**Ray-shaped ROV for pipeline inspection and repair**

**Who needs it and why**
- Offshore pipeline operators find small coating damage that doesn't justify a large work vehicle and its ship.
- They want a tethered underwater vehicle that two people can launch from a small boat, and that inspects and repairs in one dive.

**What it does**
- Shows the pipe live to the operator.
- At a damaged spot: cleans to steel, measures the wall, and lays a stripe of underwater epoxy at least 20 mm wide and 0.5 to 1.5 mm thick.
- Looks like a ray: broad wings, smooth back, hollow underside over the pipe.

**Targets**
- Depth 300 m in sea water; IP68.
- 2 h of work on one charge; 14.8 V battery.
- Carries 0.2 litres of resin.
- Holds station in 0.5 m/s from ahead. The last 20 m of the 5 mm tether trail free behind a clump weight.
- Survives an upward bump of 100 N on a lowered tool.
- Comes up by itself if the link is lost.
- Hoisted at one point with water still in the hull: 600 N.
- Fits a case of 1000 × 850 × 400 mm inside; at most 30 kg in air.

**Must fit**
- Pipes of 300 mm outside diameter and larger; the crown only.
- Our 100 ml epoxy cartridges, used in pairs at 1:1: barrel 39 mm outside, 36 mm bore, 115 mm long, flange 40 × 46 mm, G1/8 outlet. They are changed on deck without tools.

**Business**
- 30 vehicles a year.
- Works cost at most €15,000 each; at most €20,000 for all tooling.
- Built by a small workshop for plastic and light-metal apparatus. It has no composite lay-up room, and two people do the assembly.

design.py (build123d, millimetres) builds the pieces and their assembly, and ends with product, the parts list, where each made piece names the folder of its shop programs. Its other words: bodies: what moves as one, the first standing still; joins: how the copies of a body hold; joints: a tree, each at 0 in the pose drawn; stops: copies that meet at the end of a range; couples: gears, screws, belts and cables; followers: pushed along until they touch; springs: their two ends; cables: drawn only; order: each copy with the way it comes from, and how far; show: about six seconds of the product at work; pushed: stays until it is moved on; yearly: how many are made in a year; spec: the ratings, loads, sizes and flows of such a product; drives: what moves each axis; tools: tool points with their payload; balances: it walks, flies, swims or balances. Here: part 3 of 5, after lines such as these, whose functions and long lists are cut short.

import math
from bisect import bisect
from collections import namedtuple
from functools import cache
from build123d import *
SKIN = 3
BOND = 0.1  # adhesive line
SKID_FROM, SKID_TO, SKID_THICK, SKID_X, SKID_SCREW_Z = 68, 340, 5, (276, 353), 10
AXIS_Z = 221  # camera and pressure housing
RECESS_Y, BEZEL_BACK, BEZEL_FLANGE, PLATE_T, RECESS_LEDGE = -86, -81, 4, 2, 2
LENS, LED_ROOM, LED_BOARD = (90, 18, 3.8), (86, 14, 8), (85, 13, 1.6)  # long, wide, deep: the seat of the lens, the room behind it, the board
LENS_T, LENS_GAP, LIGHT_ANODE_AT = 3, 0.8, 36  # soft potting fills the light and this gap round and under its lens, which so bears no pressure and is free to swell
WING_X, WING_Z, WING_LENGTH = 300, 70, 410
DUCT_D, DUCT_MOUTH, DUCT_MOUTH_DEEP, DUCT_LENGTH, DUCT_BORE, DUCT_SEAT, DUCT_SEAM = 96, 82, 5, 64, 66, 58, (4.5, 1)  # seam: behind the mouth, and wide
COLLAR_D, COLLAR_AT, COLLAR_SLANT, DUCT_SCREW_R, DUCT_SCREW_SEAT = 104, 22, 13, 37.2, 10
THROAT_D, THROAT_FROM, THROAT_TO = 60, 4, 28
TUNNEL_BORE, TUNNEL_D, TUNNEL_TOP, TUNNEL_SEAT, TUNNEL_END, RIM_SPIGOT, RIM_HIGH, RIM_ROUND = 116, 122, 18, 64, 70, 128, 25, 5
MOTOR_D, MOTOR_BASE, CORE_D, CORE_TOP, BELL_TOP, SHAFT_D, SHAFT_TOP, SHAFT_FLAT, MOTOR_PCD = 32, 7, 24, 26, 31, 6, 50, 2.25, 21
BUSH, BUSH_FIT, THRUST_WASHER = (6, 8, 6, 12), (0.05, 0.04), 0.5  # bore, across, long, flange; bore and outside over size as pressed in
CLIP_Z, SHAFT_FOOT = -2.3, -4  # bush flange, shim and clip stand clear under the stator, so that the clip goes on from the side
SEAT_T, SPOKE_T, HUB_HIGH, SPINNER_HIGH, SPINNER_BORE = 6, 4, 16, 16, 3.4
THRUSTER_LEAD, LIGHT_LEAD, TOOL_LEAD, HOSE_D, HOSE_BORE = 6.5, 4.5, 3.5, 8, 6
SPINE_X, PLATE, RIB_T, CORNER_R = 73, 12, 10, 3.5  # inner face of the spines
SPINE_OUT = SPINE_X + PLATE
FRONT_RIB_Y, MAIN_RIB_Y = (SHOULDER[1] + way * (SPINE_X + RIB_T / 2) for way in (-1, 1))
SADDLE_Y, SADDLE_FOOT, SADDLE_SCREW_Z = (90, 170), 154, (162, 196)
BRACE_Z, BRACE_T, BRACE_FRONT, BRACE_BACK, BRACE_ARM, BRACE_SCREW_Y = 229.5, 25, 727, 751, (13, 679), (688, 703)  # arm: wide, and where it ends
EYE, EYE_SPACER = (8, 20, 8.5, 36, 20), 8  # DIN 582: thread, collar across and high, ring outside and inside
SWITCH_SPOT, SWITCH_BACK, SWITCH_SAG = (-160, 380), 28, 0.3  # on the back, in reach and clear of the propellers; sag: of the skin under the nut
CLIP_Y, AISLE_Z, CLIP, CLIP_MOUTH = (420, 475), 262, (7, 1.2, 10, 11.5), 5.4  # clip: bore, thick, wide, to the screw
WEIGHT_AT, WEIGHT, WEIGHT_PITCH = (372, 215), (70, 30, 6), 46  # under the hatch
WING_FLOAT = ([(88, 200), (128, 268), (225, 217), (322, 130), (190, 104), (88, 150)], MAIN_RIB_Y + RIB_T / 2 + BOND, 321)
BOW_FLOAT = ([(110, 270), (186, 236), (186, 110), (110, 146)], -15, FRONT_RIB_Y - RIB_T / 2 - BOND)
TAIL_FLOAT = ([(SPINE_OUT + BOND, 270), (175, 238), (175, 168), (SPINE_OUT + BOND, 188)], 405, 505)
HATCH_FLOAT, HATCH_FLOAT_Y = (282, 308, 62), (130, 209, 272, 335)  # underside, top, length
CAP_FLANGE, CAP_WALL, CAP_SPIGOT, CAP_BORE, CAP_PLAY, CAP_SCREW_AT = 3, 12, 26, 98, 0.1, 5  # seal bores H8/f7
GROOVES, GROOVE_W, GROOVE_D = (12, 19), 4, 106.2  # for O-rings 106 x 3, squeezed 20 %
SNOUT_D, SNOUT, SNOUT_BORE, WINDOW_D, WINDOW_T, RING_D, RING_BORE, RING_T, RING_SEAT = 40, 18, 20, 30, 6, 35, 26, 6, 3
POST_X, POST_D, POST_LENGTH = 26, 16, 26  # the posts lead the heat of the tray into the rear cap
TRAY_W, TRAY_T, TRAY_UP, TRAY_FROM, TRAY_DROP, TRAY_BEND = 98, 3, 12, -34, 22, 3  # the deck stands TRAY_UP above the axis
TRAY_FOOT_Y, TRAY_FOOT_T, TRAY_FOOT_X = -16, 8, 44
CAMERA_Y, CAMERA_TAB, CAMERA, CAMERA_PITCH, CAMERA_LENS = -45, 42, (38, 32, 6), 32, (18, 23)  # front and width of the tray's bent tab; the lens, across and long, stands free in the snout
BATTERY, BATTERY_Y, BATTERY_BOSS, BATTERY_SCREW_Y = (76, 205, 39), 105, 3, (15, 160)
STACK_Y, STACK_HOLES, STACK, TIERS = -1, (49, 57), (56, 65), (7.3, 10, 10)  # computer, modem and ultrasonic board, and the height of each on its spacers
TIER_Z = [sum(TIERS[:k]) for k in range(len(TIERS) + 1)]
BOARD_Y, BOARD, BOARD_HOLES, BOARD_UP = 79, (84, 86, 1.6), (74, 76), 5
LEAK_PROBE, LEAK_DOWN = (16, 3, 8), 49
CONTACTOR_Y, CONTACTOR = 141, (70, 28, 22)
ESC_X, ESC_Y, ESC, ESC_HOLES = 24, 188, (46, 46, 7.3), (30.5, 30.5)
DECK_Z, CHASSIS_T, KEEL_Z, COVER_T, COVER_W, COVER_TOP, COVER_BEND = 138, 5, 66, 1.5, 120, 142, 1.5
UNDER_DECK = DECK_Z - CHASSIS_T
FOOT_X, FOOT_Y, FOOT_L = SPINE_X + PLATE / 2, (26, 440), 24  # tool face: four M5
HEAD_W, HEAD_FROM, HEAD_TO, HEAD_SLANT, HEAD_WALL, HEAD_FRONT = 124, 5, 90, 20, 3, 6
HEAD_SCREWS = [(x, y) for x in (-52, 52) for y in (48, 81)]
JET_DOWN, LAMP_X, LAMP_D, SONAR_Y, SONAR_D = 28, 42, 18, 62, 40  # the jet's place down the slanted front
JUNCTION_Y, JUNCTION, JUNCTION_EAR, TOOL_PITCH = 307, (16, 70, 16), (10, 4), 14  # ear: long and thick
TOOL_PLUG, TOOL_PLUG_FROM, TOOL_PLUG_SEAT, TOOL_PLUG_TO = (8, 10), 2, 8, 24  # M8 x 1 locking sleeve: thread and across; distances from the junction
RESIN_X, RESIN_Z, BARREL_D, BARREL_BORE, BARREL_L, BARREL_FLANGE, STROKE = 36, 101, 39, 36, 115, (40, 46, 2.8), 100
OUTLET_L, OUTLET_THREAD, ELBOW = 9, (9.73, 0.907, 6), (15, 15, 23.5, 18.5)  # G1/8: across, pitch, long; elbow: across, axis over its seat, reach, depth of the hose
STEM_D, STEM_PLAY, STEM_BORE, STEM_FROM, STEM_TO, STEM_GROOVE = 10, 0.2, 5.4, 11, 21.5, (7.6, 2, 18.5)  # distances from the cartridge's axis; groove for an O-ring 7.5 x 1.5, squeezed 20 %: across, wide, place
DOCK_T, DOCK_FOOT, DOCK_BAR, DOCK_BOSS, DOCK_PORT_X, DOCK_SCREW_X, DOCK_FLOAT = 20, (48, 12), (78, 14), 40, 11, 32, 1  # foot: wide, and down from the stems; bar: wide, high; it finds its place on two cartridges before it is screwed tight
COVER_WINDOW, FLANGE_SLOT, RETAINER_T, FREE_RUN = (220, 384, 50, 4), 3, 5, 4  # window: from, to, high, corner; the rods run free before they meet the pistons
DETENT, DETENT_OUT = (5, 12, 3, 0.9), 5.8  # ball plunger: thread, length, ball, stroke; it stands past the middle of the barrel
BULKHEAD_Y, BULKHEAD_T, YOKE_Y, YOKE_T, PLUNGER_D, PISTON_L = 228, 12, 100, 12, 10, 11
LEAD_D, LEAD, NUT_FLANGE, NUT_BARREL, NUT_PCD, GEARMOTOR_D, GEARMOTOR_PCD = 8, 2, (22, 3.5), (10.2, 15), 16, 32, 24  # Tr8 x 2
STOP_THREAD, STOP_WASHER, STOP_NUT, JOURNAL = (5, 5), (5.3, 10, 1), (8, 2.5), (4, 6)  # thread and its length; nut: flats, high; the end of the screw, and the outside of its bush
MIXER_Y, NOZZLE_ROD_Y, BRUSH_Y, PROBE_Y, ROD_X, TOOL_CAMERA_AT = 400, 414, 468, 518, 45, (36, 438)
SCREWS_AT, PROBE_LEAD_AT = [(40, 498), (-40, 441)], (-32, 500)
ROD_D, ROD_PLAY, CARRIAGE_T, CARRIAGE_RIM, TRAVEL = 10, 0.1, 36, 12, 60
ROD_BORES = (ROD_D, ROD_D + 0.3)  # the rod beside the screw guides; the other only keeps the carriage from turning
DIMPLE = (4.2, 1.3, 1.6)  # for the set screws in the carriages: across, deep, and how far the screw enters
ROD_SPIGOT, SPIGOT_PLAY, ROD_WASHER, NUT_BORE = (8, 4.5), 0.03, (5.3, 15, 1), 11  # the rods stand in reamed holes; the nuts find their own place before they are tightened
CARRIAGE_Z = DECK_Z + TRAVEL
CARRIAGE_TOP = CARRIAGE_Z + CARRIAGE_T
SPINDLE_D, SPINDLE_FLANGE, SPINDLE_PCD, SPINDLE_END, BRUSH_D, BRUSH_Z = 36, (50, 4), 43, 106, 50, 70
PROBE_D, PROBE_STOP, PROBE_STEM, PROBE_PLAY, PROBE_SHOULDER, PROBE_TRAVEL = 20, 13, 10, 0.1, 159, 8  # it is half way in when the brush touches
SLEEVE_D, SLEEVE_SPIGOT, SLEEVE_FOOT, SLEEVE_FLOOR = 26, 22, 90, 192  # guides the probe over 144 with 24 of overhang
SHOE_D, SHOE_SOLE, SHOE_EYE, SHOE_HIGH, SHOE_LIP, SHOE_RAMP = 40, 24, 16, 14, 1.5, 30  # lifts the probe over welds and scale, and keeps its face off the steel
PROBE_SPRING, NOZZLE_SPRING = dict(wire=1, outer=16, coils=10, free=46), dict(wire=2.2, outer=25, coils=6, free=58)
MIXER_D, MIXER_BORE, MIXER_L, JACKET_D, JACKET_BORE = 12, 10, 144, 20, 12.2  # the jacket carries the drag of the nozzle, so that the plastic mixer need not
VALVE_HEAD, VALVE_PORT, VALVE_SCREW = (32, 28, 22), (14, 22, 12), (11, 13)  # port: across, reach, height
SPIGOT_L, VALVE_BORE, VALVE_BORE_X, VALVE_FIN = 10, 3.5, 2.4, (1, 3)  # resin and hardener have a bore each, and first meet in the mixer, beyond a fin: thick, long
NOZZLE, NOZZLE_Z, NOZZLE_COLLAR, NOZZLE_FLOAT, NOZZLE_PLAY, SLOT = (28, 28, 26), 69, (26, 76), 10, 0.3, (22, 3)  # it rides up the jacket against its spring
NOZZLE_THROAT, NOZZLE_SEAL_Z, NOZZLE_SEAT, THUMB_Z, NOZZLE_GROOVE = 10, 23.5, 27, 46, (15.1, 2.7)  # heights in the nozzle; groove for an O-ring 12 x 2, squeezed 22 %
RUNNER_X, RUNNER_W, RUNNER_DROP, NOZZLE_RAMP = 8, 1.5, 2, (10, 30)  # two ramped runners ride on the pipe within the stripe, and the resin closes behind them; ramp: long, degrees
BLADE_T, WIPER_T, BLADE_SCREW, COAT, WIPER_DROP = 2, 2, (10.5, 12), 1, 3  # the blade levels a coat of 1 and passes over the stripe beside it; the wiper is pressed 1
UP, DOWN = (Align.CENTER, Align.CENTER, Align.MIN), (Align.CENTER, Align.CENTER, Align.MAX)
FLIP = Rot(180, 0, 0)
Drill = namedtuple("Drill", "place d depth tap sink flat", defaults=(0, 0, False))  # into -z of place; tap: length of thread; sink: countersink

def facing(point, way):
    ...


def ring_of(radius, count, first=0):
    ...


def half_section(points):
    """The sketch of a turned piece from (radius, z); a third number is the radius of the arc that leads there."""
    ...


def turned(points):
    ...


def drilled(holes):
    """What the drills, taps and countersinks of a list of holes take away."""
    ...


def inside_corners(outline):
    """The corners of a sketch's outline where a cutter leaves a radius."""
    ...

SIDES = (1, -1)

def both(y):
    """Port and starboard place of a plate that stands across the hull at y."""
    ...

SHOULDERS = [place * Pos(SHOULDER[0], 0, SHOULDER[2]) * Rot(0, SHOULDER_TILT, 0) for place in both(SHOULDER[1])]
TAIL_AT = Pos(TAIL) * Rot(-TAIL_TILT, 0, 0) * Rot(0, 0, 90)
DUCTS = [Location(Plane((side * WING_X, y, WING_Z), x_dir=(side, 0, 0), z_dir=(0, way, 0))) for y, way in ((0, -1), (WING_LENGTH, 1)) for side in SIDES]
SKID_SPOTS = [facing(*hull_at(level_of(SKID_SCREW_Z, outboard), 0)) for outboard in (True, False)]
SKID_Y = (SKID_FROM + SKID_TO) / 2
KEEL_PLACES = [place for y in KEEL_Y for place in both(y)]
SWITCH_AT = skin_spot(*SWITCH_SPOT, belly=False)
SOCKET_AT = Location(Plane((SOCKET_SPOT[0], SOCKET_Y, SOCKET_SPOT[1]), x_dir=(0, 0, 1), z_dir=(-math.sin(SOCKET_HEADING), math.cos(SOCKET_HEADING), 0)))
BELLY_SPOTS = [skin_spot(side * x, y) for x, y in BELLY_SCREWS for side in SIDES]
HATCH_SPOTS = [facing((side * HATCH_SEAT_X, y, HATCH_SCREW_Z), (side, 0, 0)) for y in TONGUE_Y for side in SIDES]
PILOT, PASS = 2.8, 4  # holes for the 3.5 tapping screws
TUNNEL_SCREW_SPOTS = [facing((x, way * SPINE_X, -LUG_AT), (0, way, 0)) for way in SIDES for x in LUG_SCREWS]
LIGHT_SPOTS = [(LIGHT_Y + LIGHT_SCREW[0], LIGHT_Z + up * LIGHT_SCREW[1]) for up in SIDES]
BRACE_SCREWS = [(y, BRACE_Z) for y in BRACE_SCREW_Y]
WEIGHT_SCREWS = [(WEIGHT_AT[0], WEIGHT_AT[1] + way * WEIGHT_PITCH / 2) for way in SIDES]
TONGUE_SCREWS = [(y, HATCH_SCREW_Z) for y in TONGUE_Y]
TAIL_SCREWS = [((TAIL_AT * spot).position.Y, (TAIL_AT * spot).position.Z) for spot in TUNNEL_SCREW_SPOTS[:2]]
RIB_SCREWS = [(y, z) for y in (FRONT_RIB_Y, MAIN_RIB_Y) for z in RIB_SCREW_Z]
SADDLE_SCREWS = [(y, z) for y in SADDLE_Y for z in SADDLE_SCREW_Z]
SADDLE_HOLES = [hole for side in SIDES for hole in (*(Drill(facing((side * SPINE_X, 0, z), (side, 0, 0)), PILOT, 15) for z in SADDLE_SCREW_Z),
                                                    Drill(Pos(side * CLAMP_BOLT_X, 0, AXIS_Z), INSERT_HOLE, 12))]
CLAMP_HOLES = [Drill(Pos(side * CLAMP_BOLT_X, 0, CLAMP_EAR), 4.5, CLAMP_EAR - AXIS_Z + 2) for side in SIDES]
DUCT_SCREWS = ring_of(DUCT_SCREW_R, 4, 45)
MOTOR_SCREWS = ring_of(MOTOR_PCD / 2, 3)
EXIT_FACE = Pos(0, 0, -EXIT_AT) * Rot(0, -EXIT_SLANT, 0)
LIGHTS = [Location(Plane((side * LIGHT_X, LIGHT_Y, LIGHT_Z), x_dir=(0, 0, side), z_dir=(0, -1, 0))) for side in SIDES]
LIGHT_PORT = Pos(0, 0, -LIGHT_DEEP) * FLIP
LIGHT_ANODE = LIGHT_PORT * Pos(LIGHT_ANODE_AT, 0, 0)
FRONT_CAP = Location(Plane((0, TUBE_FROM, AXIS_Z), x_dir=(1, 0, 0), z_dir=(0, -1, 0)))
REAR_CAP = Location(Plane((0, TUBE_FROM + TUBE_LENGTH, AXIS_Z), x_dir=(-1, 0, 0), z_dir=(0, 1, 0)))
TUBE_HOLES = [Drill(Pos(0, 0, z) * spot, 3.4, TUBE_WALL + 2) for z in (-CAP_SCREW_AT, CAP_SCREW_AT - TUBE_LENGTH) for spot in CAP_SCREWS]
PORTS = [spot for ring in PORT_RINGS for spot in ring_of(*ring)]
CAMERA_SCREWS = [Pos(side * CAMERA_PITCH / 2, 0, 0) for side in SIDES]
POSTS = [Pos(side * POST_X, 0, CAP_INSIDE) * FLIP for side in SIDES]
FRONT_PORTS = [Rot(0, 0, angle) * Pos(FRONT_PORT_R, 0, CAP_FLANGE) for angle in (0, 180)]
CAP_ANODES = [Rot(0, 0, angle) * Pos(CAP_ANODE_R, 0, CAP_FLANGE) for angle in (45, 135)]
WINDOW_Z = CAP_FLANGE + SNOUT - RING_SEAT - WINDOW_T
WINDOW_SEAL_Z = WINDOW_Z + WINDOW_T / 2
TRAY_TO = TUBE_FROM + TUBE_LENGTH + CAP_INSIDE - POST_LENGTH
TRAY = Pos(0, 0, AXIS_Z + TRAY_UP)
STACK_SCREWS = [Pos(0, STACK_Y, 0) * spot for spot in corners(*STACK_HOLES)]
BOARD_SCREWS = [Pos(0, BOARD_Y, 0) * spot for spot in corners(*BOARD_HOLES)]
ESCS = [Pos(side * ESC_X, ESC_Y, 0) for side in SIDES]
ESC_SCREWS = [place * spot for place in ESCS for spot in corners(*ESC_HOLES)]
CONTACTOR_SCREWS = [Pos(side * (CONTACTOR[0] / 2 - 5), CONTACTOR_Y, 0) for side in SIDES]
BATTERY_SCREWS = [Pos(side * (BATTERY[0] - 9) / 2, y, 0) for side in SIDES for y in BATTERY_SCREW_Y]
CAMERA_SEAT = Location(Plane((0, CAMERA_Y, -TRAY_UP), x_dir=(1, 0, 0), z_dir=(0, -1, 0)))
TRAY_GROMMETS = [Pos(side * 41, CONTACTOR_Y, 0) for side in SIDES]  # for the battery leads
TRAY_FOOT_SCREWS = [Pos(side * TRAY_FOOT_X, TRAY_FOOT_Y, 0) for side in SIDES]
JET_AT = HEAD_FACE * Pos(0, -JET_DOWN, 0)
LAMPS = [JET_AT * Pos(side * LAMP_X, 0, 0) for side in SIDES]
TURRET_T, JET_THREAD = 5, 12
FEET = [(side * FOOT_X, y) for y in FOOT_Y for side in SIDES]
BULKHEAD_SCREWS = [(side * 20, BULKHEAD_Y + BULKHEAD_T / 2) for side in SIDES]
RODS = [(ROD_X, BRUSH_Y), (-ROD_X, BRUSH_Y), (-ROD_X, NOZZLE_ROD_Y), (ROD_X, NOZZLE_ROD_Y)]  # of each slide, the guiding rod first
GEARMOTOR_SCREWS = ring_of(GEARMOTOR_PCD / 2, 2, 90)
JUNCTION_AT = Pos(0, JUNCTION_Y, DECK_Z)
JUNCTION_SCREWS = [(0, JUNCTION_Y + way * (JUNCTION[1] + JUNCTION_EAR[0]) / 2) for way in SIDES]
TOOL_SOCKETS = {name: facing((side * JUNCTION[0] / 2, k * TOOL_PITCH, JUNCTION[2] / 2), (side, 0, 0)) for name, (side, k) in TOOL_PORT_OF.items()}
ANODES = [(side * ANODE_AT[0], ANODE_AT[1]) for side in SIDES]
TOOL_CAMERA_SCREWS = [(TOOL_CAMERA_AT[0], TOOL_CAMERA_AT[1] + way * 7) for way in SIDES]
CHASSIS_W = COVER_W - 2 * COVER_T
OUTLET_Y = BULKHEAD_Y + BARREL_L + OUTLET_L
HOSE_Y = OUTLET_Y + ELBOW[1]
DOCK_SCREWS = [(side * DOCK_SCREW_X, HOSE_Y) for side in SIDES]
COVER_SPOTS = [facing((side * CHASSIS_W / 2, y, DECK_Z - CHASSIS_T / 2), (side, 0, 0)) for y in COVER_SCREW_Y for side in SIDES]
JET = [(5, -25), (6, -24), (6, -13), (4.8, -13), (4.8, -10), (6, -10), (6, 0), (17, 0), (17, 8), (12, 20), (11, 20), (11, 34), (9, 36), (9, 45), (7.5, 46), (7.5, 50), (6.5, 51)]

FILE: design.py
def make_junction():
    with BuildPart() as junction:
        with BuildSketch():
            RectangleRounded(JUNCTION[0] - 4, JUNCTION[1] + 2 * JUNCTION_EAR[0], 2)
            with Locations([(0, y - JUNCTION_Y) for _, y in JUNCTION_SCREWS]):
                Circle(2.25, mode=Mode.SUBTRACT)
        extrude(amount=JUNCTION_EAR[1])
        with BuildSketch():
            RectangleRounded(*JUNCTION[:2], 2)
        extrude(amount=JUNCTION[2])
        with Locations(list(TOOL_SOCKETS.values())):
            add(turned([(0, -1), (TOOL_PLUG[0] / 2, -1), (TOOL_PLUG[0] / 2, TOOL_PLUG_SEAT - 0.5), (TOOL_PLUG[0] / 2 - 0.5, TOOL_PLUG_SEAT), (0, TOOL_PLUG_SEAT)]))
    return junction.part


def make_tool_plug():
    bore, r = (d / 2 for d in TOOL_PLUG)
    return turned([(0, TOOL_PLUG_SEAT), (bore, TOOL_PLUG_SEAT), (bore, TOOL_PLUG_FROM), (r, TOOL_PLUG_FROM), (r, TOOL_PLUG_SEAT + 3), (r - 0.5, TOOL_PLUG_SEAT + 3), (r - 0.5, TOOL_PLUG_TO - 6), (r - 2, TOOL_PLUG_TO), (0, TOOL_PLUG_TO)])


def make_anode():
    return turned([(2.25, 0), (13, 0), (12, 6), (4.5, 6), (4.5, 3), (2.25, 3)])


GEARMOTOR_HOLES = [Drill(spot, 3, 7, 7, flat=True) for spot in GEARMOTOR_SCREWS]


def gearmotor(length):
    """The oil-filled case of a lead screw gearmotor; its face is z = 0."""
    with BuildPart() as case:
        revolve(half_section([(LEAD_D / 2 + 0.02, 0), (GEARMOTOR_D / 2, 0), (GEARMOTOR_D / 2, 2 - length), (GEARMOTOR_D / 2 - 2, -length), (0, -length), (0, -20), (LEAD_D / 2 + 0.02, -20)]), Axis.Z)
        add(drilled(GEARMOTOR_HOLES), mode=Mode.SUBTRACT)
    return case.part


def lead_screw(length):
    return turned([(0, -19.9), (LEAD_D / 2, -19.9), (LEAD_D / 2, length - 1), (LEAD_D / 2 - 1, length), (0, length)])


STOP_Y = YOKE_Y - NUT_FLANGE[1]
SHOULDER_L, PLUNGER_SCREW_L = (BULKHEAD_Y + BULKHEAD_T - y for y in (STOP_Y, HEAD_TO - 5))


def make_plunger_screw():
    r, end, journal = STOP_THREAD[0] / 2, SHOULDER_L + STOP_THREAD[1], JOURNAL[0] / 2
    return turned([(0, -19.9), (LEAD_D / 2, -19.9), (LEAD_D / 2, SHOULDER_L), (r, SHOULDER_L), (r, end - 0.5), (journal, end), (journal, PLUNGER_SCREW_L - 0.5), (journal - 0.5, PLUNGER_SCREW_L), (0, PLUNGER_SCREW_L)])


NUT_SCREWS = ring_of(NUT_PCD / 2, 2)


def make_lead_nut():
    with BuildPart() as nut:
        Cylinder(NUT_FLANGE[0] / 2, NUT_FLANGE[1], align=UP)
        Cylinder(NUT_BARREL[0] / 2, NUT_BARREL[1] - NUT_FLANGE[1], align=DOWN)
        Cylinder(LEAD_D / 2, 40, mode=Mode.SUBTRACT)
        with Locations(ring_of(NUT_PCD / 2, 4)):
            Cylinder(1.75, 10, align=UP, mode=Mode.SUBTRACT)
    return nut.part


def forward(y, x=0.0):
    """A place on the axis of the resin unit, with z pointing forward."""
    return Location(Plane((x, y, RESIN_Z), x_dir=(1, 0, 0), z_dir=(0, -1, 0)))


BARRELS = [(side * RESIN_X, 0) for side in SIDES]
RETAINER_SCREWS = [(side * 12, up * 17) for side in SIDES for up in SIDES]
BULKHEAD_W, BULKHEAD_DOWN, CRADLE = CHASSIS_W - 1, 32, BARREL_D + 0.2
BULKHEAD_HOLES = [Drill(facing((x, UNDER_DECK - RESIN_Z, -BULKHEAD_T / 2), (0, 1, 0)), PILOT, 13) for x, _ in BULKHEAD_SCREWS]
JAW = BULKHEAD_DOWN - CRADLE / 2
DETENT_HOLES = [Drill(facing((side * (RESIN_X + DETENT_OUT), -BULKHEAD_DOWN, -BULKHEAD_T / 2), (0, -1, 0)), DETENT[0], JAW + 1, JAW + 1) for side in SIDES]
BULKHEAD_TAPS = [Drill(Pos(x, y, 0), 3, BULKHEAD_T, BULKHEAD_T) for x, y in RETAINER_SCREWS] + DETENT_HOLES


def make_bulkhead():
    with BuildPart() as bulkhead:
        with BuildSketch() as outline:
            with Locations((0, -BULKHEAD_DOWN)):
                Rectangle(BULKHEAD_W, UNDER_DECK - RESIN_Z + BULKHEAD_DOWN, align=(Align.CENTER, Align.MIN))
            with Locations([(side * BULKHEAD_W / 2, 0) for side in SIDES]):
                SlotCenterToCenter(BULKHEAD_W - 2 * RESIN_X, CRADLE, mode=Mode.SUBTRACT)
            chamfer([v for v in outline.vertices() if abs(abs(v.X) - BULKHEAD_W / 2) < 0.01 and v.Y < CRADLE / 2 + 1], 3)
            Circle(LEAD_D / 2 + 1, mode=Mode.SUBTRACT)
            with Locations(GEARMOTOR_SCREWS):
                Circle(1.7, mode=Mode.SUBTRACT)
        extrude(amount=-BULKHEAD_T)
        add(drilled(BULKHEAD_HOLES + BULKHEAD_TAPS), mode=Mode.SUBTRACT)
    return bulkhead.part


def make_retainer():
    with BuildPart() as retainer:
        with BuildSketch():
            RectangleRounded(2 * RESIN_X + 24, BARREL_FLANGE[1], 4)
            with Locations(BARRELS):
                Circle(PLUNGER_D / 2 + 0.1, mode=Mode.SUBTRACT)
            SlotOverall(33, 10, rotation=90, mode=Mode.SUBTRACT)
            with Locations(RETAINER_SCREWS):
                Circle(1.7, mode=Mode.SUBTRACT)
        extrude(amount=RETAINER_T)
    return retainer.part


def make_cartridge():
    (wide, high, t), (m, _, long), end = BARREL_FLANGE, OUTLET_THREAD, -BARREL_L - OUTLET_L
    with BuildPart() as barrel:
        with BuildSketch():
            RectangleRounded(wide, high, 6)
            Circle(BARREL_BORE / 2, mode=Mode.SUBTRACT)
        extrude(amount=t)
        revolve(half_section([(BARREL_BORE / 2, 0), (BARREL_D / 2, 0), (BARREL_D / 2, 2 - BARREL_L), (ELBOW[0] / 2, -BARREL_L), (ELBOW[0] / 2, end), (m / 2, end), (m / 2, end + long + 2), (HOSE_BORE / 2, end + long + 2),
                              (HOSE_BORE / 2, 2 - BARREL_L), (BARREL_BORE / 2, -PISTON_L - STROKE)]), Axis.Z)
    return barrel.part


def make_piston():
    r, socket, skirt = BARREL_BORE / 2 - 0.03, PLUNGER_D / 2 + 0.1, BARREL_FLANGE[2]
    return turned([(0, -PISTON_L), (r, -PISTON_L), (r, skirt), (socket + 0.5, skirt), (socket, skirt - 0.5), (socket, 0), (0, 0)])


def elbow_body():
    """What both kinds of elbow share: the G1/8 stud, its hexagon, and the swivel above it."""
    (d, high, _, _), (m, _, long) = ELBOW, OUTLET_THREAD
    with BuildPart() as body:
        with BuildSketch():
            RegularPolygon(6.5, 6, major_radius=False)
        extrude(amount=5)
        revolve(half_section([(0, -long), (m / 2 - 0.5, -long), (m / 2, 0.5 - long), (m / 2, 5), (d / 2, 5), (d / 2, high + d / 2 - 2), (d / 2 - 2, high + d / 2), (0, high + d / 2)]), Axis.Z)
        Cylinder(2.8, 2 * high, mode=Mode.SUBTRACT)
    return body.part


ELBOW_ARM = Pos(0, 0, ELBOW[1]) * Rot(0, 90, 0)


def make_hose_elbow():
    d, _, reach, deep = ELBOW
    with BuildPart() as elbow:
        add(elbow_body())
        with Locations(ELBOW_ARM):
            add(turned([(0, 4), (d / 2 - 0.5, 4), (d / 2 - 0.5, reach - 2.5), (6, reach - 2.5), (6, reach), (0, reach)]))
            add(turned([(0, -2), (2.7, -2), (2.7, reach - deep), (HOSE_D / 2 + 0.1, reach - deep), (HOSE_D / 2 + 0.1, reach), (0, reach)]), mode=Mode.SUBTRACT)
    return elbow.part


def make_stem_elbow():
    (groove, wide, at), collar, r = STEM_GROOVE, ELBOW[0] / 2 - 0.5, (STEM_D - STEM_PLAY) / 2
    with BuildPart() as elbow:
        add(elbow_body())
        with Locations(ELBOW_ARM):
            add(turned([(0, 4), (collar, 4), (collar, STEM_FROM), (r, STEM_FROM), (r, at - wide / 2), (groove / 2, at - wide / 2), (groove / 2, at + wide / 2), (r, at + wide / 2),
                        (r, STEM_TO - 1), (r - 1, STEM_TO), (0, STEM_TO)]))
            add(turned([(0, -2), (STEM_BORE / 2, -2), (STEM_BORE / 2, STEM_TO), (0, STEM_TO)]), mode=Mode.SUBTRACT)
    return elbow.part


DOCK_TOP, DOCK_SEAT = DECK_Z - RESIN_Z, UNDER_DECK - RESIN_Z
DOCK_PORTS = [Location(Plane((side * DOCK_PORT_X, DOCK_TOP, 0), x_dir=(side, 0, 0), z_dir=(0, 1, 0))) for side in SIDES]
DOCK_SOCKETS = [Drill(facing((side * DOCK_FOOT[0] / 2, 0, 0), (side, 0, 0)), STEM_D, DOCK_FOOT[0] / 2 - DOCK_PORT_X + 5, sink=STEM_D + 3) for side in SIDES]
DOCK_HOLES = [*(hole for port in DOCK_PORTS for hole in (Drill(port, OUTLET_THREAD[0], 10, 8), Drill(port, HOSE_BORE, DOCK_TOP))),
              *(Drill(facing((x, DOCK_SEAT, 0), (0, 1, 0)), 5, DOCK_BAR[1], DOCK_BAR[1]) for x, _ in DOCK_SCREWS)]


def make_dock():
    with BuildPart() as dock:
        with BuildSketch() as outline:
            with Locations((0, DOCK_SEAT)):
                Rectangle(DOCK_FOOT[0], DOCK_SEAT + DOCK_FOOT[1], align=(Align.CENTER, Align.MAX))
                Rectangle(*DOCK_BAR, align=(Align.CENTER, Align.MAX))
                Rectangle(DOCK_BOSS, CHASSIS_T, align=(Align.CENTER, Align.MIN))
            fillet(inside_corners(outline), CORNER_R)
        extrude(amount=DOCK_T / 2, both=True)
        add(drilled(DOCK_HOLES + DOCK_SOCKETS), mode=Mode.SUBTRACT)
    return dock.part


def make_detent():
    m, long, ball, _ = DETENT
    with BuildPart() as body:
        revolve(half_section([(0, -long), (m / 2 - 0.4, -long), (m / 2, 0.4 - long), (m / 2, -0.4), (m / 2 - 0.4, 0), (ball / 2 + 0.02, 0), (ball / 2 + 0.02, -0.6 * long), (0, -0.6 * long)]), Axis.Z)
        with Locations((0, 0, -long)):
            Box(2 * m, 0.8, 0.9, align=UP, mode=Mode.SUBTRACT)
    return body.part


def make_detent_ball():
    with BuildPart() as ball:
        with Locations((0, 0, DETENT[3] - DETENT[2] / 2)):
            Sphere(DETENT[2] / 2)
    return ball.part


PLUNGER_L, GUIDE_L = BULKHEAD_Y - FREE_RUN - YOKE_Y - YOKE_T, CARRIAGE_TOP - DECK_Z
ROD_TAP = (5, 13, 17)  # thread, its length, depth drilled
PLUNGER_ROD = [(PLUNGER_D / 2 - 0.5, 0), (PLUNGER_D / 2, 0.5), (PLUNGER_D / 2, PLUNGER_L - 0.5), (PLUNGER_D / 2 - 0.5, PLUNGER_L)]
SPIGOT_R, ROD_R = (ROD_SPIGOT[0] - SPIGOT_PLAY) / 2, (ROD_D - ROD_PLAY) / 2
GUIDE_ROD = [(SPIGOT_R - 0.4, -ROD_SPIGOT[1]), (SPIGOT_R, 0.4 - ROD_SPIGOT[1]), (SPIGOT_R, 0), (ROD_R, 0), (ROD_R, GUIDE_L - 0.5), (ROD_R - 0.5, GUIDE_L)]
PLUNGER_TAPS, GUIDE_TAPS = ([Drill(place, ROD_TAP[0], ROD_TAP[2], ROD_TAP[1]) for place in ends] for ends in ([FLIP], [Pos(0, 0, -ROD_SPIGOT[1]) * FLIP, Pos(0, 0, GUIDE_L)]))


def make_plunger_rod():
    with BuildPart() as rod:
        revolve(half_section([(0, 0), *PLUNGER_ROD, (0, PLUNGER_L)]), Axis.Z)
        add(drilled(PLUNGER_TAPS), mode=Mode.SUBTRACT)
    return rod.part


def make_guide_rod():
    with BuildPart() as rod:
        revolve(half_section([(0, -ROD_SPIGOT[1]), *GUIDE_ROD, (0, GUIDE_L)]), Axis.Z)
        add(drilled(GUIDE_TAPS), mode=Mode.SUBTRACT)
    return rod.part


YOKE_TAPS = [Drill(Pos(0, 0, YOKE_T) * Rot(0, 0, 90) * spot, 3, YOKE_T, YOKE_T) for spot in NUT_SCREWS]


def make_yoke():
    with BuildPart() as yoke:
        with BuildSketch():
            SlotCenterToCenter(2 * RESIN_X, 28)
            Circle(NUT_BARREL[0] / 2 + 0.1, mode=Mode.SUBTRACT)
            with Locations(BARRELS):
                Circle(2.75, mode=Mode.SUBTRACT)
        extrude(amount=YOKE_T)
        add(drilled(YOKE_TAPS), mode=Mode.SUBTRACT)
    return yoke.part


SPINDLE_SCREWS = [Pos(0, BRUSH_Y, 0) * spot for spot in ring_of(SPINDLE_PCD / 2, 2, 90)]
VALVE_SCREWS = [Pos(side * VALVE_SCREW[0], VALVE_SCREW[1], 0) for side in SIDES]
SLEEVE_BOSS, MIXER_BOSS = SLEEVE_SPIGOT / 2 + 8, JACKET_D / 2 + 6
SLEEVE_LOCK, JACKET_LOCK = (facing((0, y + way * boss, CARRIAGE_T / 2), (0, way, 0)) for y, way, boss in ((PROBE_Y, 1, SLEEVE_BOSS), (MIXER_Y, -1, MIXER_BOSS)))
NUT_TAPS = [[Drill(Pos(*at, CARRIAGE_T) * spot, 3, 13, 10) for spot in NUT_SCREWS] for at in SCREWS_AT]
CARRIAGE_TAPS = [*(Drill(Pos(0, 0, CARRIAGE_T) * spot, 3, 13, 10) for spot in SPINDLE_SCREWS), *NUT_TAPS[0], Drill(SLEEVE_LOCK, 4, 9, 9)]
NOZZLE_CARRIAGE_TAPS = [*(Drill(Pos(0, MIXER_Y, CARRIAGE_T) * spot, 3, 13, 10) for spot in VALVE_SCREWS), *NUT_TAPS[1], Drill(JACKET_LOCK, 4, 7, 7)]


def carriage(rods, nut, web, tools, taps):
    """A bar from rod to rod, with a web out to the lead nut; tools: y, radius of the boss, bore."""
    with BuildPart() as piece:
        with BuildSketch():
            Polygon(*web, align=None)
            offset(amount=CARRIAGE_RIM)
            with Locations((0, rods[0][1])):
                SlotCenterToCenter(2 * ROD_X, 2 * CARRIAGE_RIM)
            for y, boss, _ in tools:
                with Locations((0, y)):
                    Circle(boss)
            offset(amount=6)
            offset(amount=-6)
            for d, spot in [*zip(ROD_BORES, rods), (NUT_BORE, nut), *((bore, (0, y)) for y, _, bore in tools)]:
                with Locations(spot):
                    Circle(d / 2, mode=Mode.SUBTRACT)
        extrude(amount=CARRIAGE_T)
        add(drilled(taps), mode=Mode.SUBTRACT)
    return piece.part


def make_carriage():
    web = [RODS[0], SCREWS_AT[0], (0, PROBE_Y), (0, BRUSH_Y)]
    return carriage(RODS[:2], SCREWS_AT[0], web, [(BRUSH_Y, SPINDLE_FLANGE[0] / 2 + 1, SPINDLE_D + 0.2), (PROBE_Y, SLEEVE_BOSS, SLEEVE_SPIGOT + 0.1)], CARRIAGE_TAPS)


def make_nozzle_carriage():
    web = [SCREWS_AT[1], RODS[2], (0, NOZZLE_ROD_Y)]
    return carriage(RODS[2:], SCREWS_AT[1], web, [(MIXER_Y, MIXER_BOSS, JACKET_D + 0.1)], NOZZLE_CARRIAGE_TAPS)


def make_spindle_case():
    (d, t), end = SPINDLE_FLANGE, SPINDLE_END - CARRIAGE_TOP
    with BuildPart() as case:
        revolve(half_section([(0, t + 4), (8, t + 4), (10, t), (d / 2, t), (d / 2, 0), (SPINDLE_D / 2, 0), (SPINDLE_D / 2, end + 4), (SPINDLE_D / 2 - 4, end), (4.02, end), (4.02, end + 25), (0, end + 25)]), Axis.Z)
        with Locations(ring_of(SPINDLE_PCD / 2, 2, 90)):
            Cylinder(1.7, 20, mode=Mode.SUBTRACT)
    return case.part

def make_spindle_shaft():
    with BuildPart() as shaft:
        revolve(half_section([(0, 24.9), (4, 24.9), (4, -15.5), (3.5, -16), (0, -16)]), Axis.Z)
        with Locations((3.5, 0, -2)):
            Box(2, 8, 20, align=(Align.MIN, Align.CENTER, Align.MAX), mode=Mode.SUBTRACT)
    return shaft.part


BRUSH_HIGH = SPINDLE_END - 2 - BRUSH_Z
BRUSH_LOCK = Drill(facing((11, 0, BRUSH_HIGH - 6), (1, 0, 0)), 4, 8, 8, flat=True)


def make_brush():
    with BuildPart() as brush:
        revolve(half_section([(4.02, BRUSH_HIGH), (11, BRUSH_HIGH), (11, BRUSH_HIGH - 12), (21, BRUSH_HIGH - 13), (22, 14), (BRUSH_D / 2, 0), (15, 0), (13, 14), (0, 14), (0, BRUSH_HIGH - 14.5), (4.02, BRUSH_HIGH - 14.5)]), Axis.Z)
        with PolarLocations(20, 12, 15):
            Box(14, 2.5, 13, align=UP, mode=Mode.SUBTRACT)
        add(drilled([BRUSH_LOCK]), mode=Mode.SUBTRACT)
    return brush.part


def make_probe():
    face, top, stop = KEEL_Z + SHOE_LIP, CARRIAGE_TOP, SLEEVE_FLOOR - PROBE_TRAVEL
    body, r = PROBE_D / 2 - PROBE_PLAY, (PROBE_STEM - PROBE_PLAY) / 2
    return turned([(0, face), (body - 0.5, face), (body, face + 0.5), (body, PROBE_SHOULDER), (PROBE_STOP / 2, PROBE_SHOULDER), (PROBE_STOP / 2, stop), (r, stop),
                   (r, top), (4, top), (4, top + 1.05), (r, top + 1.05), (r, top + 7), (r - 1, top + 8), (0, top + 8)])


SLEEVE = [(SLEEVE_D / 2 - 0.5, SLEEVE_FOOT), (SLEEVE_D / 2, SLEEVE_FOOT + 0.5), (SLEEVE_D / 2, CARRIAGE_Z), (SLEEVE_SPIGOT / 2, CARRIAGE_Z), (SLEEVE_SPIGOT / 2, CARRIAGE_TOP - 0.5), (SLEEVE_SPIGOT / 2 - 0.5, CARRIAGE_TOP)]
SLEEVE_HOLES = [Drill(facing((0, SLEEVE_SPIGOT / 2, CARRIAGE_Z + CARRIAGE_T / 2), (0, 1, 0)), *DIMPLE[:2]), Drill(facing((0, SLEEVE_D / 2, SLEEVE_FLOOR - 6), (0, 1, 0)), 4, 5)]  # the second lets the water out


def make_probe_sleeve():
    with BuildPart() as piece:
        revolve(half_section([*SLEEVE, (PROBE_STEM / 2, CARRIAGE_TOP), (PROBE_STEM / 2, SLEEVE_FLOOR), (PROBE_D / 2, SLEEVE_FLOOR), (PROBE_D / 2, SLEEVE_FOOT)]), Axis.Z)
        add(drilled(SLEEVE_HOLES), mode=Mode.SUBTRACT)
    return piece.part


SHOE = [(SHOE_SOLE / 2, 0), (SHOE_D / 2, (SHOE_D - SHOE_SOLE) / 2 * math.tan(math.radians(SHOE_RAMP))), (SHOE_D / 2, SHOE_HIGH)]
SHOE_LOCK = Drill(facing((0, SHOE_D / 2, SHOE_HIGH - 4.5), (0, 1, 0)), 4, 11, 11)


def make_probe_shoe():
    with BuildPart() as shoe:
        revolve(half_section([*SHOE, (PROBE_D / 2, SHOE_HIGH), (PROBE_D / 2, SHOE_LIP), (SHOE_EYE / 2, SHOE_LIP), (SHOE_EYE / 2, 0)]), Axis.Z)
        add(drilled([SHOE_LOCK]), mode=Mode.SUBTRACT)
    return shoe.part


def coil(spring, length):
    with BuildPart() as piece:
        with BuildSketch():
            Circle(spring["outer"] / 2)
            Circle(spring["outer"] / 2 - spring["wire"], mode=Mode.SUBTRACT)
        extrude(amount=length)
    return piece.part


NOZZLE_TOP, MIXER_END, JACKET_END = NOZZLE_Z + NOZZLE_COLLAR[1], CARRIAGE_TOP - MIXER_L, NOZZLE_Z + NOZZLE_SEAT + NOZZLE_FLOAT
PROBE_SPRING_L, NOZZLE_SPRING_L, JACKET_L = SLEEVE_FLOOR - PROBE_SHOULDER, CARRIAGE_Z - NOZZLE_TOP, CARRIAGE_TOP - JACKET_END


def make_probe_spring():
    return coil(PROBE_SPRING, PROBE_SPRING_L)


def make_nozzle_spring():
    return coil(NOZZLE_SPRING, NOZZLE_SPRING_L)


def make_mixer():
    return sleeve(MIXER_BORE, MIXER_D, 0, MIXER_L)  # without its vanes


def make_valve_head():
    (wide, long, high), (d, reach, z) = VALVE_HEAD, VALVE_PORT
    with BuildPart() as head:
        with Locations((0, 4, 0)):
            Box(wide, long, high, align=UP)
        Cylinder(MIXER_BORE / 2, SPIGOT_L, align=DOWN)
        Box(VALVE_FIN[0], MIXER_BORE - 0.4, SPIGOT_L + VALVE_FIN[1], align=DOWN)
        with Locations(Pos(0, 0, z) * Rot(0, 90, 0)):
            Cylinder(d / 2, 2 * reach)
        with Locations([facing((side * reach, 0, z), (side, 0, 0)) for side in SIDES]):
            Cylinder(HOSE_D / 2 + 0.1, reach - HOSE_D, align=DOWN, mode=Mode.SUBTRACT)
            Cylinder(HOSE_BORE / 2, reach - 1, align=DOWN, mode=Mode.SUBTRACT)
        with Locations([(side * VALVE_BORE_X, 0, z) for side in SIDES]):
            Cylinder(VALVE_BORE / 2, z + SPIGOT_L, align=DOWN, mode=Mode.SUBTRACT)
        with Locations(VALVE_SCREWS):
            Cylinder(1.7, high, align=UP, mode=Mode.SUBTRACT)
    return head.part


THUMB_TAP = Drill(facing((-JACKET_D / 2, 0, NOZZLE_Z + THUMB_Z - JACKET_END), (-1, 0, 0)), 4, 5, 5)
JACKET = [(JACKET_D / 2 - 0.5, 0), (JACKET_D / 2, 0.5), (JACKET_D / 2, JACKET_L - 0.5), (JACKET_D / 2 - 0.5, JACKET_L)]
JACKET_HOLES = [THUMB_TAP, Drill(facing((0, -JACKET_D / 2, JACKET_L - CARRIAGE_T / 2), (0, -1, 0)), *DIMPLE[:2])]


def make_mixer_jacket():
    with BuildPart() as jacket:
        revolve(half_section([*JACKET, (JACKET_BORE / 2, JACKET_L), (JACKET_BORE / 2, 0)]), Axis.Z)
        add(drilled(JACKET_HOLES), mode=Mode.SUBTRACT)
    return jacket.part


BLADE_SPOTS = [facing((side * BLADE_SCREW[0], NOZZLE[1] / 2, BLADE_SCREW[1]), (0, 1, 0)) for side in SIDES]


def make_slot_nozzle():
    (d, high), socket, bore, (groove, wide) = NOZZLE_COLLAR, (JACKET_D + NOZZLE_PLAY) / 2, (MIXER_D + NOZZLE_PLAY) / 2, NOZZLE_GROOVE
    (ramp, angle), front = NOZZLE_RAMP, -NOZZLE[1] / 2
    rise = ramp * math.tan(math.radians(angle))
    with BuildPart() as nozzle:
        Box(*NOZZLE, align=UP)
        Cylinder(d / 2, high, align=UP)
        with Locations([(side * RUNNER_X, 0, 0) for side in SIDES]):
            Box(RUNNER_W, NOZZLE[1], RUNNER_DROP, align=DOWN)
        with BuildSketch(Plane.YZ):
            Polygon((front, -RUNNER_DROP), (front + ramp, -RUNNER_DROP), (front, rise - RUNNER_DROP), align=None)
        extrude(amount=NOZZLE[0], both=True, mode=Mode.SUBTRACT)
        with BuildSketch():
            SlotOverall(*SLOT)
        with BuildSketch(Plane.XY.offset(NOZZLE_THROAT)):
            SlotOverall(MIXER_BORE, MIXER_BORE - 1)
        loft(mode=Mode.SUBTRACT)
        low, top = NOZZLE_SEAL_Z - wide / 2, NOZZLE_SEAL_Z + wide / 2
        revolve(half_section([(0, NOZZLE_THROAT), (bore, NOZZLE_THROAT), (bore, low), (groove / 2, low), (groove / 2, top), (bore, top), (bore, NOZZLE_SEAT), (socket, NOZZLE_SEAT),
                              (socket, high - 0.5), (socket + 0.5, high), (0, high)]), Axis.Z, mode=Mode.SUBTRACT)
        with BuildSketch(Plane.YZ):  # the thumb screw keeps the nozzle on, and square; the hole under it lets the water out of the socket
            with Locations((0, THUMB_Z - (NOZZLE_FLOAT + 1) / 2 - NOZZLE_PLAY / 2)):
                SlotCenterToCenter(NOZZLE_FLOAT + 1, THUMB_TAP.d + NOZZLE_PLAY, rotation=90)
            with Locations((0, NOZZLE_SEAT + 2)):
                Circle(1.5)
        extrude(amount=-NOZZLE[0], mode=Mode.SUBTRACT)
        add(drilled([Drill(spot, 2.3, 10) for spot in BLADE_SPOTS]), mode=Mode.SUBTRACT)
    return nozzle.part


def make_blade():
    with BuildPart() as blade:
        with BuildSketch():
            RectangleRounded(NOZZLE[0], BLADE_SCREW[1] + 8, 1, align=(Align.CENTER, Align.MIN))
            with Locations([(spot.position.X, spot.position.Z + RUNNER_DROP - COAT) for spot in BLADE_SPOTS]):
                Circle(1.6, mode=Mode.SUBTRACT)
        extrude(amount=BLADE_T)
    return blade.part


def make_wiper():
    with BuildPart() as wiper:
        with BuildSketch():
            RectangleRounded(SLOT[0], 22, 1, align=(Align.CENTER, Align.MIN))
        extrude(amount=WIPER_T)
    return wiper.part


# ---------------------------------------------------------------- standard parts
def socket_screw(d, length, head="cap"):
    key = {3: 2.5, 4: 3, 5: 4}[d] if head == "cap" else {3: 2, 4: 2.5, 5: 3}[d]
    wide = {3: 5.5, 4: 7, 5: 8.5}[d] if head == "cap" else 1.9 * d
    top = {"cap": [(d / 2, 0), (wide / 2, 0), (wide / 2, 0.9 * d), (wide / 2 - 0.1 * d, d), (0, d)], "button": [(d / 2, 0), (wide / 2, 0), (wide / 2, 0.08 * d), (0.4 * d, 0.55 * d, -1.1 * d), (0, 0.55 * d)],
           "sunk": [(d / 2, -0.62 * d), (1.12 * d, 0), (0, 0)], "set": [(d / 2, 0), (0, 0)]}[head]
    with BuildPart() as screw:
        revolve(half_section([(0, -length), (0.39 * d, -length), (d / 2, 0.12 * d - length), *top]), Axis.Z)
        with BuildSketch(Plane.XY.offset(top[-1][1])):
            RegularPolygon((key - 0.5 * (head == "set")) / 2, 6, major_radius=False)
        extrude(amount=-0.4 * d, mode=Mode.SUBTRACT)
    return screw.part


def tapping_screw(d, length):
    with BuildPart() as screw:
        revolve(half_section([(0, -length), (0.1 * d, -length), (d / 2, 0.8 * d - length), (d / 2, 0), (0.95 * d, 0), (0.95 * d, 0.48 * d), (0.64 * d, 0.83 * d), (0, 0.83 * d)]), Axis.Z)
        with Locations(Pos(0, 0, 0.83 * d), Pos(0, 0, 0.83 * d) * Rot(0, 0, 90)):
            Box(d, 0.2 * d, 0.4 * d, align=DOWN, mode=Mode.SUBTRACT)
    return screw.part


def sleeve(bore, d, low, high):
    return turned([(bore / 2, low), (d / 2, low), (d / 2, high), (bore / 2, high)])


def flanged_bush(bore, d, length, flange, fit=(0, 0)):
    bore, d = bore + fit[0], d + fit[1]
    return turned([(bore / 2, 1 - length), (d / 2 - 0.3, 1 - length), (d / 2, 1.5 - length), (d / 2, 0), (flange / 2, 0), (flange / 2, 1), (bore / 2, 1)])


def e_clip(groove, d, thick):
    with BuildPart() as clip:
        with BuildSketch():
            Circle(d / 2)
            Circle(groove / 2, mode=Mode.SUBTRACT)
            Rectangle(d, 0.82 * groove, align=(Align.MIN, Align.CENTER), mode=Mode.SUBTRACT)
        extrude(amount=thick)
    return clip.part


def hex_nut(d, flats, high):
    with BuildPart() as nut:
        with BuildSketch():
            RegularPolygon(flats / 2, 6, major_radius=False)
            Circle(d / 2, mode=Mode.SUBTRACT)
        extrude(amount=high)
    return nut.part


def hex_bolt(d, length, flats, high):
    with BuildPart() as bolt:
        with BuildSketch():
            RegularPolygon(flats / 2, 6, major_radius=False, rotation=90)
        extrude(amount=high)
        revolve(half_section([(0, -length), (0.42 * d, -length), (d / 2, 0.08 * d - length), (d / 2, 0), (0, 0)]), Axis.Z)
    return bolt.part


def thumb_screw(d, length):
    with BuildPart() as screw:
        revolve(half_section([(0, -length), (0.39 * d, -length), (d / 2, 0.12 * d - length), (d / 2, 0), (d, 0), (d, 1.5 * d), (2 * d, 1.5 * d), (2 * d, 1.5 * d + 3.5), (0, 1.5 * d + 3.5)]), Axis.Z)
        with PolarLocations(2 * d, 24):
            Box(0.8, 0.8, 6 * d, rotation=(0, 0, 45), mode=Mode.SUBTRACT)
    return screw.part


def o_ring(bore, cord):
    with BuildPart() as ring:
        Torus((bore + cord) / 2, cord / 2)
    return ring.part


# ---------------------------------------------------------------- where each copy goes
def lifted(places, z):
    return [place * Pos(0, 0, z) for place in places]


def on(places, spots):
    return [place * spot for place in places for spot in spots]


def level(spots, z, up=True):
    return [Pos(x, y, z) * (Location() if up else FLIP) for x, y in spots]


def through_spines(spots, outside):
    """Screw seats on the outer or the inner faces of both spines, port first."""
    x, way = (SPINE_OUT, 1) if outside else (SPINE_X, -1)
    return [facing((side * x, y, z), (side * way, 0, 0)) for side in SIDES for y, z in spots]


def mouths(holes):
    return [hole.place for hole in holes]


HERE = [Location()]
ABOVE, BELOW, AHEAD, ASTERN = (0, 0, 1), (0, 0, -1), (0, -1, 0), (0, 1, 0)
TUNNELS = [*SHOULDERS, TAIL_AT]
MOTORS = lifted(DUCTS, -DUCT_SEAT) + lifted(TUNNELS, -TUNNEL_SEAT)
HUBS = lifted(MOTORS, BELL_TOP)
SPINNERS = lifted(HUBS, HUB_HIGH)
SADDLES = [Pos(0, y, 0) for y in SADDLE_Y]
CAPS = [FRONT_CAP, REAR_CAP]
FITTINGS = lifted(on([REAR_CAP], PORTS), CAP_FLANGE)
SLIDE_MOTORS, PLUNGER_MOTOR = level(SCREWS_AT, UNDER_DECK), forward(BULKHEAD_Y + BULKHEAD_T)
SLIDE_SCREW_L = CARRIAGE_TOP + NUT_FLANGE[1] + 3.5 - UNDER_DECK
NUTS = [*level(SCREWS_AT, CARRIAGE_TOP), forward(YOKE_Y) * Rot(0, 0, 90)]
NOZZLE_AT, VALVE_AT, SPINDLE_AT = Pos(0, MIXER_Y, NOZZLE_Z), Pos(0, MIXER_Y, CARRIAGE_TOP), Pos(0, BRUSH_Y, CARRIAGE_TOP)
BRUSH_AT, SHOE_AT, JACKET_AT = Pos(0, BRUSH_Y, BRUSH_Z), Pos(0, PROBE_Y, KEEL_Z), Pos(0, MIXER_Y, JACKET_END)
ROD_ENDS = level(RODS, UNDER_DECK, False) + level(RODS, CARRIAGE_TOP)
SET_SCREW_L = 8
STEM_ELBOWS = [Location(Plane((side * RESIN_X, OUTLET_Y, RESIN_Z), x_dir=(-side, 0, 0), z_dir=ASTERN)) for side in SIDES]
DETENTS = lifted([place * FLIP for place in on([forward(BULKHEAD_Y)], mouths(DETENT_HOLES))], JAW)
EYE_AT = Location(Plane((0, BRACE_BACK, BRACE_Z), x_dir=(0, 0, 1), z_dir=ASTERN))
CLIPS = [Location(Plane((side * SPINE_X, y, AISLE_Z), x_dir=BELOW, z_dir=(-side, 0, 0))) for side in SIDES for y in CLIP_Y]
BUTTON_ANODES = level(ANODES, DECK_Z) + on([FRONT_CAP], CAP_ANODES) + on(LIGHTS, [LIGHT_ANODE])
WEIGHTS = [Location(Plane((side * SPINE_X, *WEIGHT_AT), x_dir=(0, 0, 1), z_dir=(-side, 0, 0))) for side in SIDES]
LEAK_AT = Pos(0, TRAY_FOOT_Y - TRAY_FOOT_T / 2, AXIS_Z - LEAK_DOWN)
PORT_OF = {"tail": 0, "light": (1, 10), "shoulder": (2, 9), "stern": (3, 8), "bow": (4, 7), "depth": 5, "module": 6, "tether": 11, "brush": 12, "signals": 13, "switch": 14}
# Each kind of plug has a coding of its own, so that none fits a socket that it would harm
CONNECTORS = {"Power": (*PORT_OF["bow"], *PORT_OF["stern"], *PORT_OF["shoulder"], PORT_OF["tail"], PORT_OF["brush"]), "Light": PORT_OF["light"], "Module": (PORT_OF["module"],),
              "Signal": (PORT_OF["signals"],), "Link": (PORT_OF["tether"],), "Switch": (PORT_OF["switch"],)}
TOOL_CONNECTORS = {"Drive": ("plunger", "slide", "nozzle slide"), "Load": ("pump", "port lamp", "starboard lamp"), "Sensor": ("sonar", "camera", "probe")}


def against_nozzle(way, reach, z):
    return Location(Plane((way[0] * reach, MIXER_Y + way[1] * reach, z), x_dir=(-way[1], way[0], 0), z_dir=(*way, 0)))


PLACES = {
    "Upper shell": HERE,
    "Port flank": HERE,
    "Starboard flank": HERE,
    "Belly": HERE,
    "Face panel": HERE,
    "Stern panel": HERE,
    "Hatch frame": HERE,
    "Hatch lid": HERE,
    "Hatch screw": HATCH_SPOTS,
    "Skid": both(SKID_Y),
    "Skid screw": lifted(on(KEEL_PLACES, SKID_SPOTS), SKID_THICK),
    "Belly screw": BELLY_SPOTS,
    "Bezel": HERE,
    "Camera plate": [Pos(0, RECESS_Y + PLATE_T, AXIS_Z) * Rot(90, 0, 0)],
    "Light housing": LIGHTS,
    "LED board": lifted(LIGHTS, -LED_ROOM[2]),
    "Light lens": lifted(LIGHTS, -LENS_T),
    "Light potting": LIGHTS,
    "Light penetrator": on(LIGHTS, [LIGHT_PORT]),
    "Light screw": through_spines(LIGHT_SPOTS, False),
    "Spine": [Pos(side * FOOT_X, 0, 0) for side in SIDES],
    "Front rib": both(FRONT_RIB_Y),
    "Main rib": both(MAIN_RIB_Y),
    "Rib screw": through_spines(RIB_SCREWS, False),
    "Saddle": SADDLES,
    "Saddle screw": through_spines(SADDLE_SCREWS, True),
    "Hatch insert": through_spines(TONGUE_SCREWS, True),
    "Clamp insert": on(SADDLES, mouths(SADDLE_HOLES[2::3])),
    "Foot insert": level([(side * FOOT_X, y) for side in SIDES for y in FOOT_Y], DECK_Z, False),
    "Lead clip": CLIPS,
    "Clip screw": on(CLIPS, [Pos(CLIP[3], 0, 2 * CLIP[1])]),
    "Clamp": SADDLES,
    "Clamp liner": SADDLES,
    "Clamp bolt": on(SADDLES, mouths(CLAMP_HOLES)),
    "Tail brace": [Pos(0, 0, BRACE_Z)],
    "Brace screw": through_spines(BRACE_SCREWS, True),
    "Tether socket": [SOCKET_AT],
    "Main switch": lifted([SWITCH_AT], BOND),
    "Socket nut": [SWITCH_AT * Pos(0, 0, -SKIN - SWITCH_SAG) * FLIP, SOCKET_AT * Pos(0, 0, -SKIN) * FLIP],
    "Eye bolt": [EYE_AT * Pos(0, 0, BRACE_FRONT - BRACE_BACK) * FLIP],
    "Eye spacer": [EYE_AT],
    "Lifting eye": lifted([EYE_AT], EYE_SPACER),
    "Trim weight": WEIGHTS,
    "Weight insert": through_spines(WEIGHT_SCREWS, False),
    "Weight screw": lifted(through_spines(WEIGHT_SCREWS, False), WEIGHT[2]),
    "Wing float": both(sum(WING_FLOAT[1:]) / 2),
    "Bow float": both(sum(BOW_FLOAT[1:]) / 2),
    "Tail float": both(sum(TAIL_FLOAT[1:]) / 2),
    "Hatch float": [Pos(0, y, 0) for y in HATCH_FLOAT_Y],
    "Wing pipe": lifted(DUCTS[:2], -WING_LENGTH / 2),
    "Wing flange": lifted(DUCTS, -DUCT_LENGTH),
    "Keel block": KEEL_PLACES,
    "Duct": DUCTS,
    "Duct screw": lifted(on(DUCTS, DUCT_SCREWS), -DUCT_SCREW_SEAT),
    "Wear ring": lifted(DUCTS, -THROAT_FROM),
    "Tunnel": TUNNELS,
    "Tunnel screw": lifted(on(SHOULDERS, TUNNEL_SCREW_SPOTS), RIB_T) + through_spines(TAIL_SCREWS, True),
    "Shoulder rim": SHOULDERS,
    "Tail rim": [TAIL_AT],
    "Exit tube": on(SHOULDERS, [EXIT_FACE]),
    "Stator": MOTORS,
    "Motor bush": on(MOTORS, [FLIP, Pos(0, 0, CORE_TOP)]),
    "Rotor": MOTORS,
    "Thrust washer": lifted(MOTORS, -1 - THRUST_WASHER),
    "Rotor clip": lifted(MOTORS, CLIP_Z + 0.025),
    "Stator screw": [place * FLIP for place in lifted(on(MOTORS, MOTOR_SCREWS), -SEAT_T)],
    "Small propeller right": [HUBS[0], HUBS[3]],
    "Small propeller left": HUBS[1:3],
    "Large propeller right": HUBS[4::2],
    "Large propeller left": [HUBS[5]],
    "Small spinner": SPINNERS[:4],
    "Large spinner": SPINNERS[4:],
    "Spinner screw": lifted(SPINNERS, SPINNER_HIGH),
    "Pressure tube": [FRONT_CAP],
    "Front cap": [FRONT_CAP],
    "Rear cap": [REAR_CAP],
    "Cap seal": on(CAPS, [Pos(0, 0, -z - GROOVE_W / 2) for z in GROOVES]),
    "Cap screw": on([FRONT_CAP], mouths(TUBE_HOLES)),
    "Window seal": lifted([FRONT_CAP], WINDOW_SEAL_Z),
    "Window": lifted([FRONT_CAP], WINDOW_Z),
    "Window ring": lifted([FRONT_CAP], WINDOW_Z + WINDOW_T),
    "Camera": lifted([TRAY * CAMERA_SEAT], CAMERA[2]),
    "Camera screw": lifted(on([TRAY * CAMERA_SEAT], CAMERA_SCREWS), CAMERA[2]),
    **{f"{kind} {half}": [FITTINGS[k] for k in ports] for kind, ports in CONNECTORS.items() for half in ("socket", "plug")},
    "Relief valve": on([FRONT_CAP], FRONT_PORTS[:1]),
    "Vent": on([FRONT_CAP], FRONT_PORTS[1:]),
    "Depth sensor": [FITTINGS[PORT_OF["depth"]]],
    "Tray post": on([REAR_CAP], POSTS),
    "Post screw": [facing((side * POST_X, TRAY_TO - TRAY_T, AXIS_Z), AHEAD) for side in SIDES],
    "Tray": [TRAY],
    "Tray foot": [Pos(0, TRAY_FOOT_Y, AXIS_Z) * Rot(90, 0, 0)],
    "Leak probe": [LEAK_AT],
    "Tray foot screw": on([TRAY], TRAY_FOOT_SCREWS),
    "Tray grommet": on([TRAY], TRAY_GROMMETS),
    "Battery": [TRAY * Pos(0, BATTERY_Y, -TRAY_T)],
    "Battery screw": on([TRAY], BATTERY_SCREWS),
    "Computer": [TRAY * Pos(0, STACK_Y, 0)],
    "Modem": [TRAY * Pos(0, STACK_Y, TIER_Z[1])],
    "Echo board": [TRAY * Pos(0, STACK_Y, TIER_Z[2])],
    "Stack screw": lifted(on([TRAY], STACK_SCREWS), TIER_Z[3]),
    "Board spacer": on([TRAY], BOARD_SCREWS),
    "Control board": [TRAY * Pos(0, BOARD_Y, BOARD_UP)],
    "Board screw": lifted(on([TRAY], BOARD_SCREWS), BOARD_UP + BOARD[2]),
    "Contactor": [TRAY * Pos(0, CONTACTOR_Y, 0)],
    "Contactor screw": lifted(on([TRAY], CONTACTOR_SCREWS), 3),
    "Heat pad": on([TRAY], [*ESCS, Pos(0, STACK_Y, 0)]),
    "Speed controller": on([TRAY], ESCS),
    "Controller screw": lifted(on([TRAY], ESC_SCREWS), ESC[2]),
    "Chassis": HERE,
    "Lead grommet": level([PROBE_LEAD_AT], DECK_Z),
    "Module bolt": level(FEET, UNDER_DECK, False),
    "Cover": HERE,
    "Cover screw": lifted(COVER_SPOTS, COVER_T),
    "Tool head": HERE,
    "Deck screw": level(HEAD_SCREWS + BULKHEAD_SCREWS, DECK_Z),
    "Turret": [JET_AT],
    "Jet": lifted([JET_AT], TURRET_T),
    "Jet orifice": lifted([JET_AT], TURRET_T + JET[-1][1]),
    "Pump": lifted([JET_AT], -HEAD_FRONT),
    "Lamp": LAMPS,
    "Lamp lens": LAMPS,
    "Sonar": [Pos(0, SONAR_Y, KEEL_Z + HEAD_WALL)],
    "Tool camera": level([TOOL_CAMERA_AT], UNDER_DECK),
    "Tool camera screw": level(TOOL_CAMERA_SCREWS, DECK_Z),
    "Junction": [JUNCTION_AT],
    "Junction screw": level(JUNCTION_SCREWS, DECK_Z + JUNCTION_EAR[1]),
    **{f"{kind} plug": [JUNCTION_AT * TOOL_SOCKETS[name] for name in names] for kind, names in TOOL_CONNECTORS.items()},
    "Anode": BUTTON_ANODES,
    "Anode screw": lifted(BUTTON_ANODES, 3),
    "Slide gearmotor": SLIDE_MOTORS,
    "Slide screw": SLIDE_MOTORS,
    "Sunk screw": lifted(on(SLIDE_MOTORS, GEARMOTOR_SCREWS), CHASSIS_T - 0.09),
    "Plunger gearmotor": [PLUNGER_MOTOR],
    "Plunger screw": [PLUNGER_MOTOR],
    "Stop washer": [forward(STOP_Y)],
    "Stop nut": [forward(STOP_Y - STOP_WASHER[2])],
    "Gearmotor screw": on([forward(BULKHEAD_Y)], GEARMOTOR_SCREWS),
    "Lead nut": NUTS,
    "Nut screw": lifted(on(NUTS, NUT_SCREWS), NUT_FLANGE[1]),
    "Screw bush": [forward(HEAD_TO) * FLIP],
    "Bulkhead": [forward(BULKHEAD_Y)],
    "Detent": DETENTS,
    "Detent ball": DETENTS,
    "Cartridge": [forward(BULKHEAD_Y, x) for x, _ in BARRELS],
    "Piston": [forward(BULKHEAD_Y, x) for x, _ in BARRELS],
    "Stem elbow": STEM_ELBOWS,
    "Stem seal": lifted(on(STEM_ELBOWS, [ELBOW_ARM]), STEM_GROOVE[2]),
    "Dock": [forward(HOSE_Y)],
    "Dock screw": level(DOCK_SCREWS, DECK_Z),
    "Hose elbow": on([forward(HOSE_Y)], DOCK_PORTS),
    "Retainer": [forward(BULKHEAD_Y - FLANGE_SLOT)],
    "Retainer spacer": [forward(BULKHEAD_Y) * Pos(x, y, 0) for x, y in RETAINER_SCREWS],
    "Retainer screw": [forward(BULKHEAD_Y - FLANGE_SLOT - RETAINER_T) * Pos(x, y, 0) for x, y in RETAINER_SCREWS],
    "Yoke": [forward(YOKE_Y + YOKE_T)],
    "Plunger rod": [forward(YOKE_Y + YOKE_T, x) * FLIP for x, _ in BARRELS],
    "Guide rod": level(RODS, DECK_Z),
    "Rod washer": ROD_ENDS,
    "Rod screw": lifted(ROD_ENDS, ROD_WASHER[2]),
    "Yoke screw": [forward(YOKE_Y, x) for x, _ in BARRELS],
    "Carriage": [Pos(0, 0, CARRIAGE_Z)],
    "Nozzle carriage": [Pos(0, 0, CARRIAGE_Z)],
    "Spindle case": [SPINDLE_AT],
    "Spindle shaft": [Pos(0, BRUSH_Y, SPINDLE_END)],
    "Spindle screw": lifted(SPINDLE_SCREWS, CARRIAGE_TOP + SPINDLE_FLANGE[1]),
    "Brush": [BRUSH_AT],
    "Set screw": lifted([BRUSH_AT * BRUSH_LOCK.place], 0.5) + lifted([SHOE_AT * SHOE_LOCK.place], SET_SCREW_L - PROBE_PLAY + (PROBE_D - SHOE_D) / 2)
                 + lifted([Pos(0, PROBE_Y, 0) * SLEEVE_HOLES[0].place, JACKET_AT * JACKET_HOLES[1].place], SET_SCREW_L - DIMPLE[2]),
    "Probe sleeve": [Pos(0, PROBE_Y, 0)],
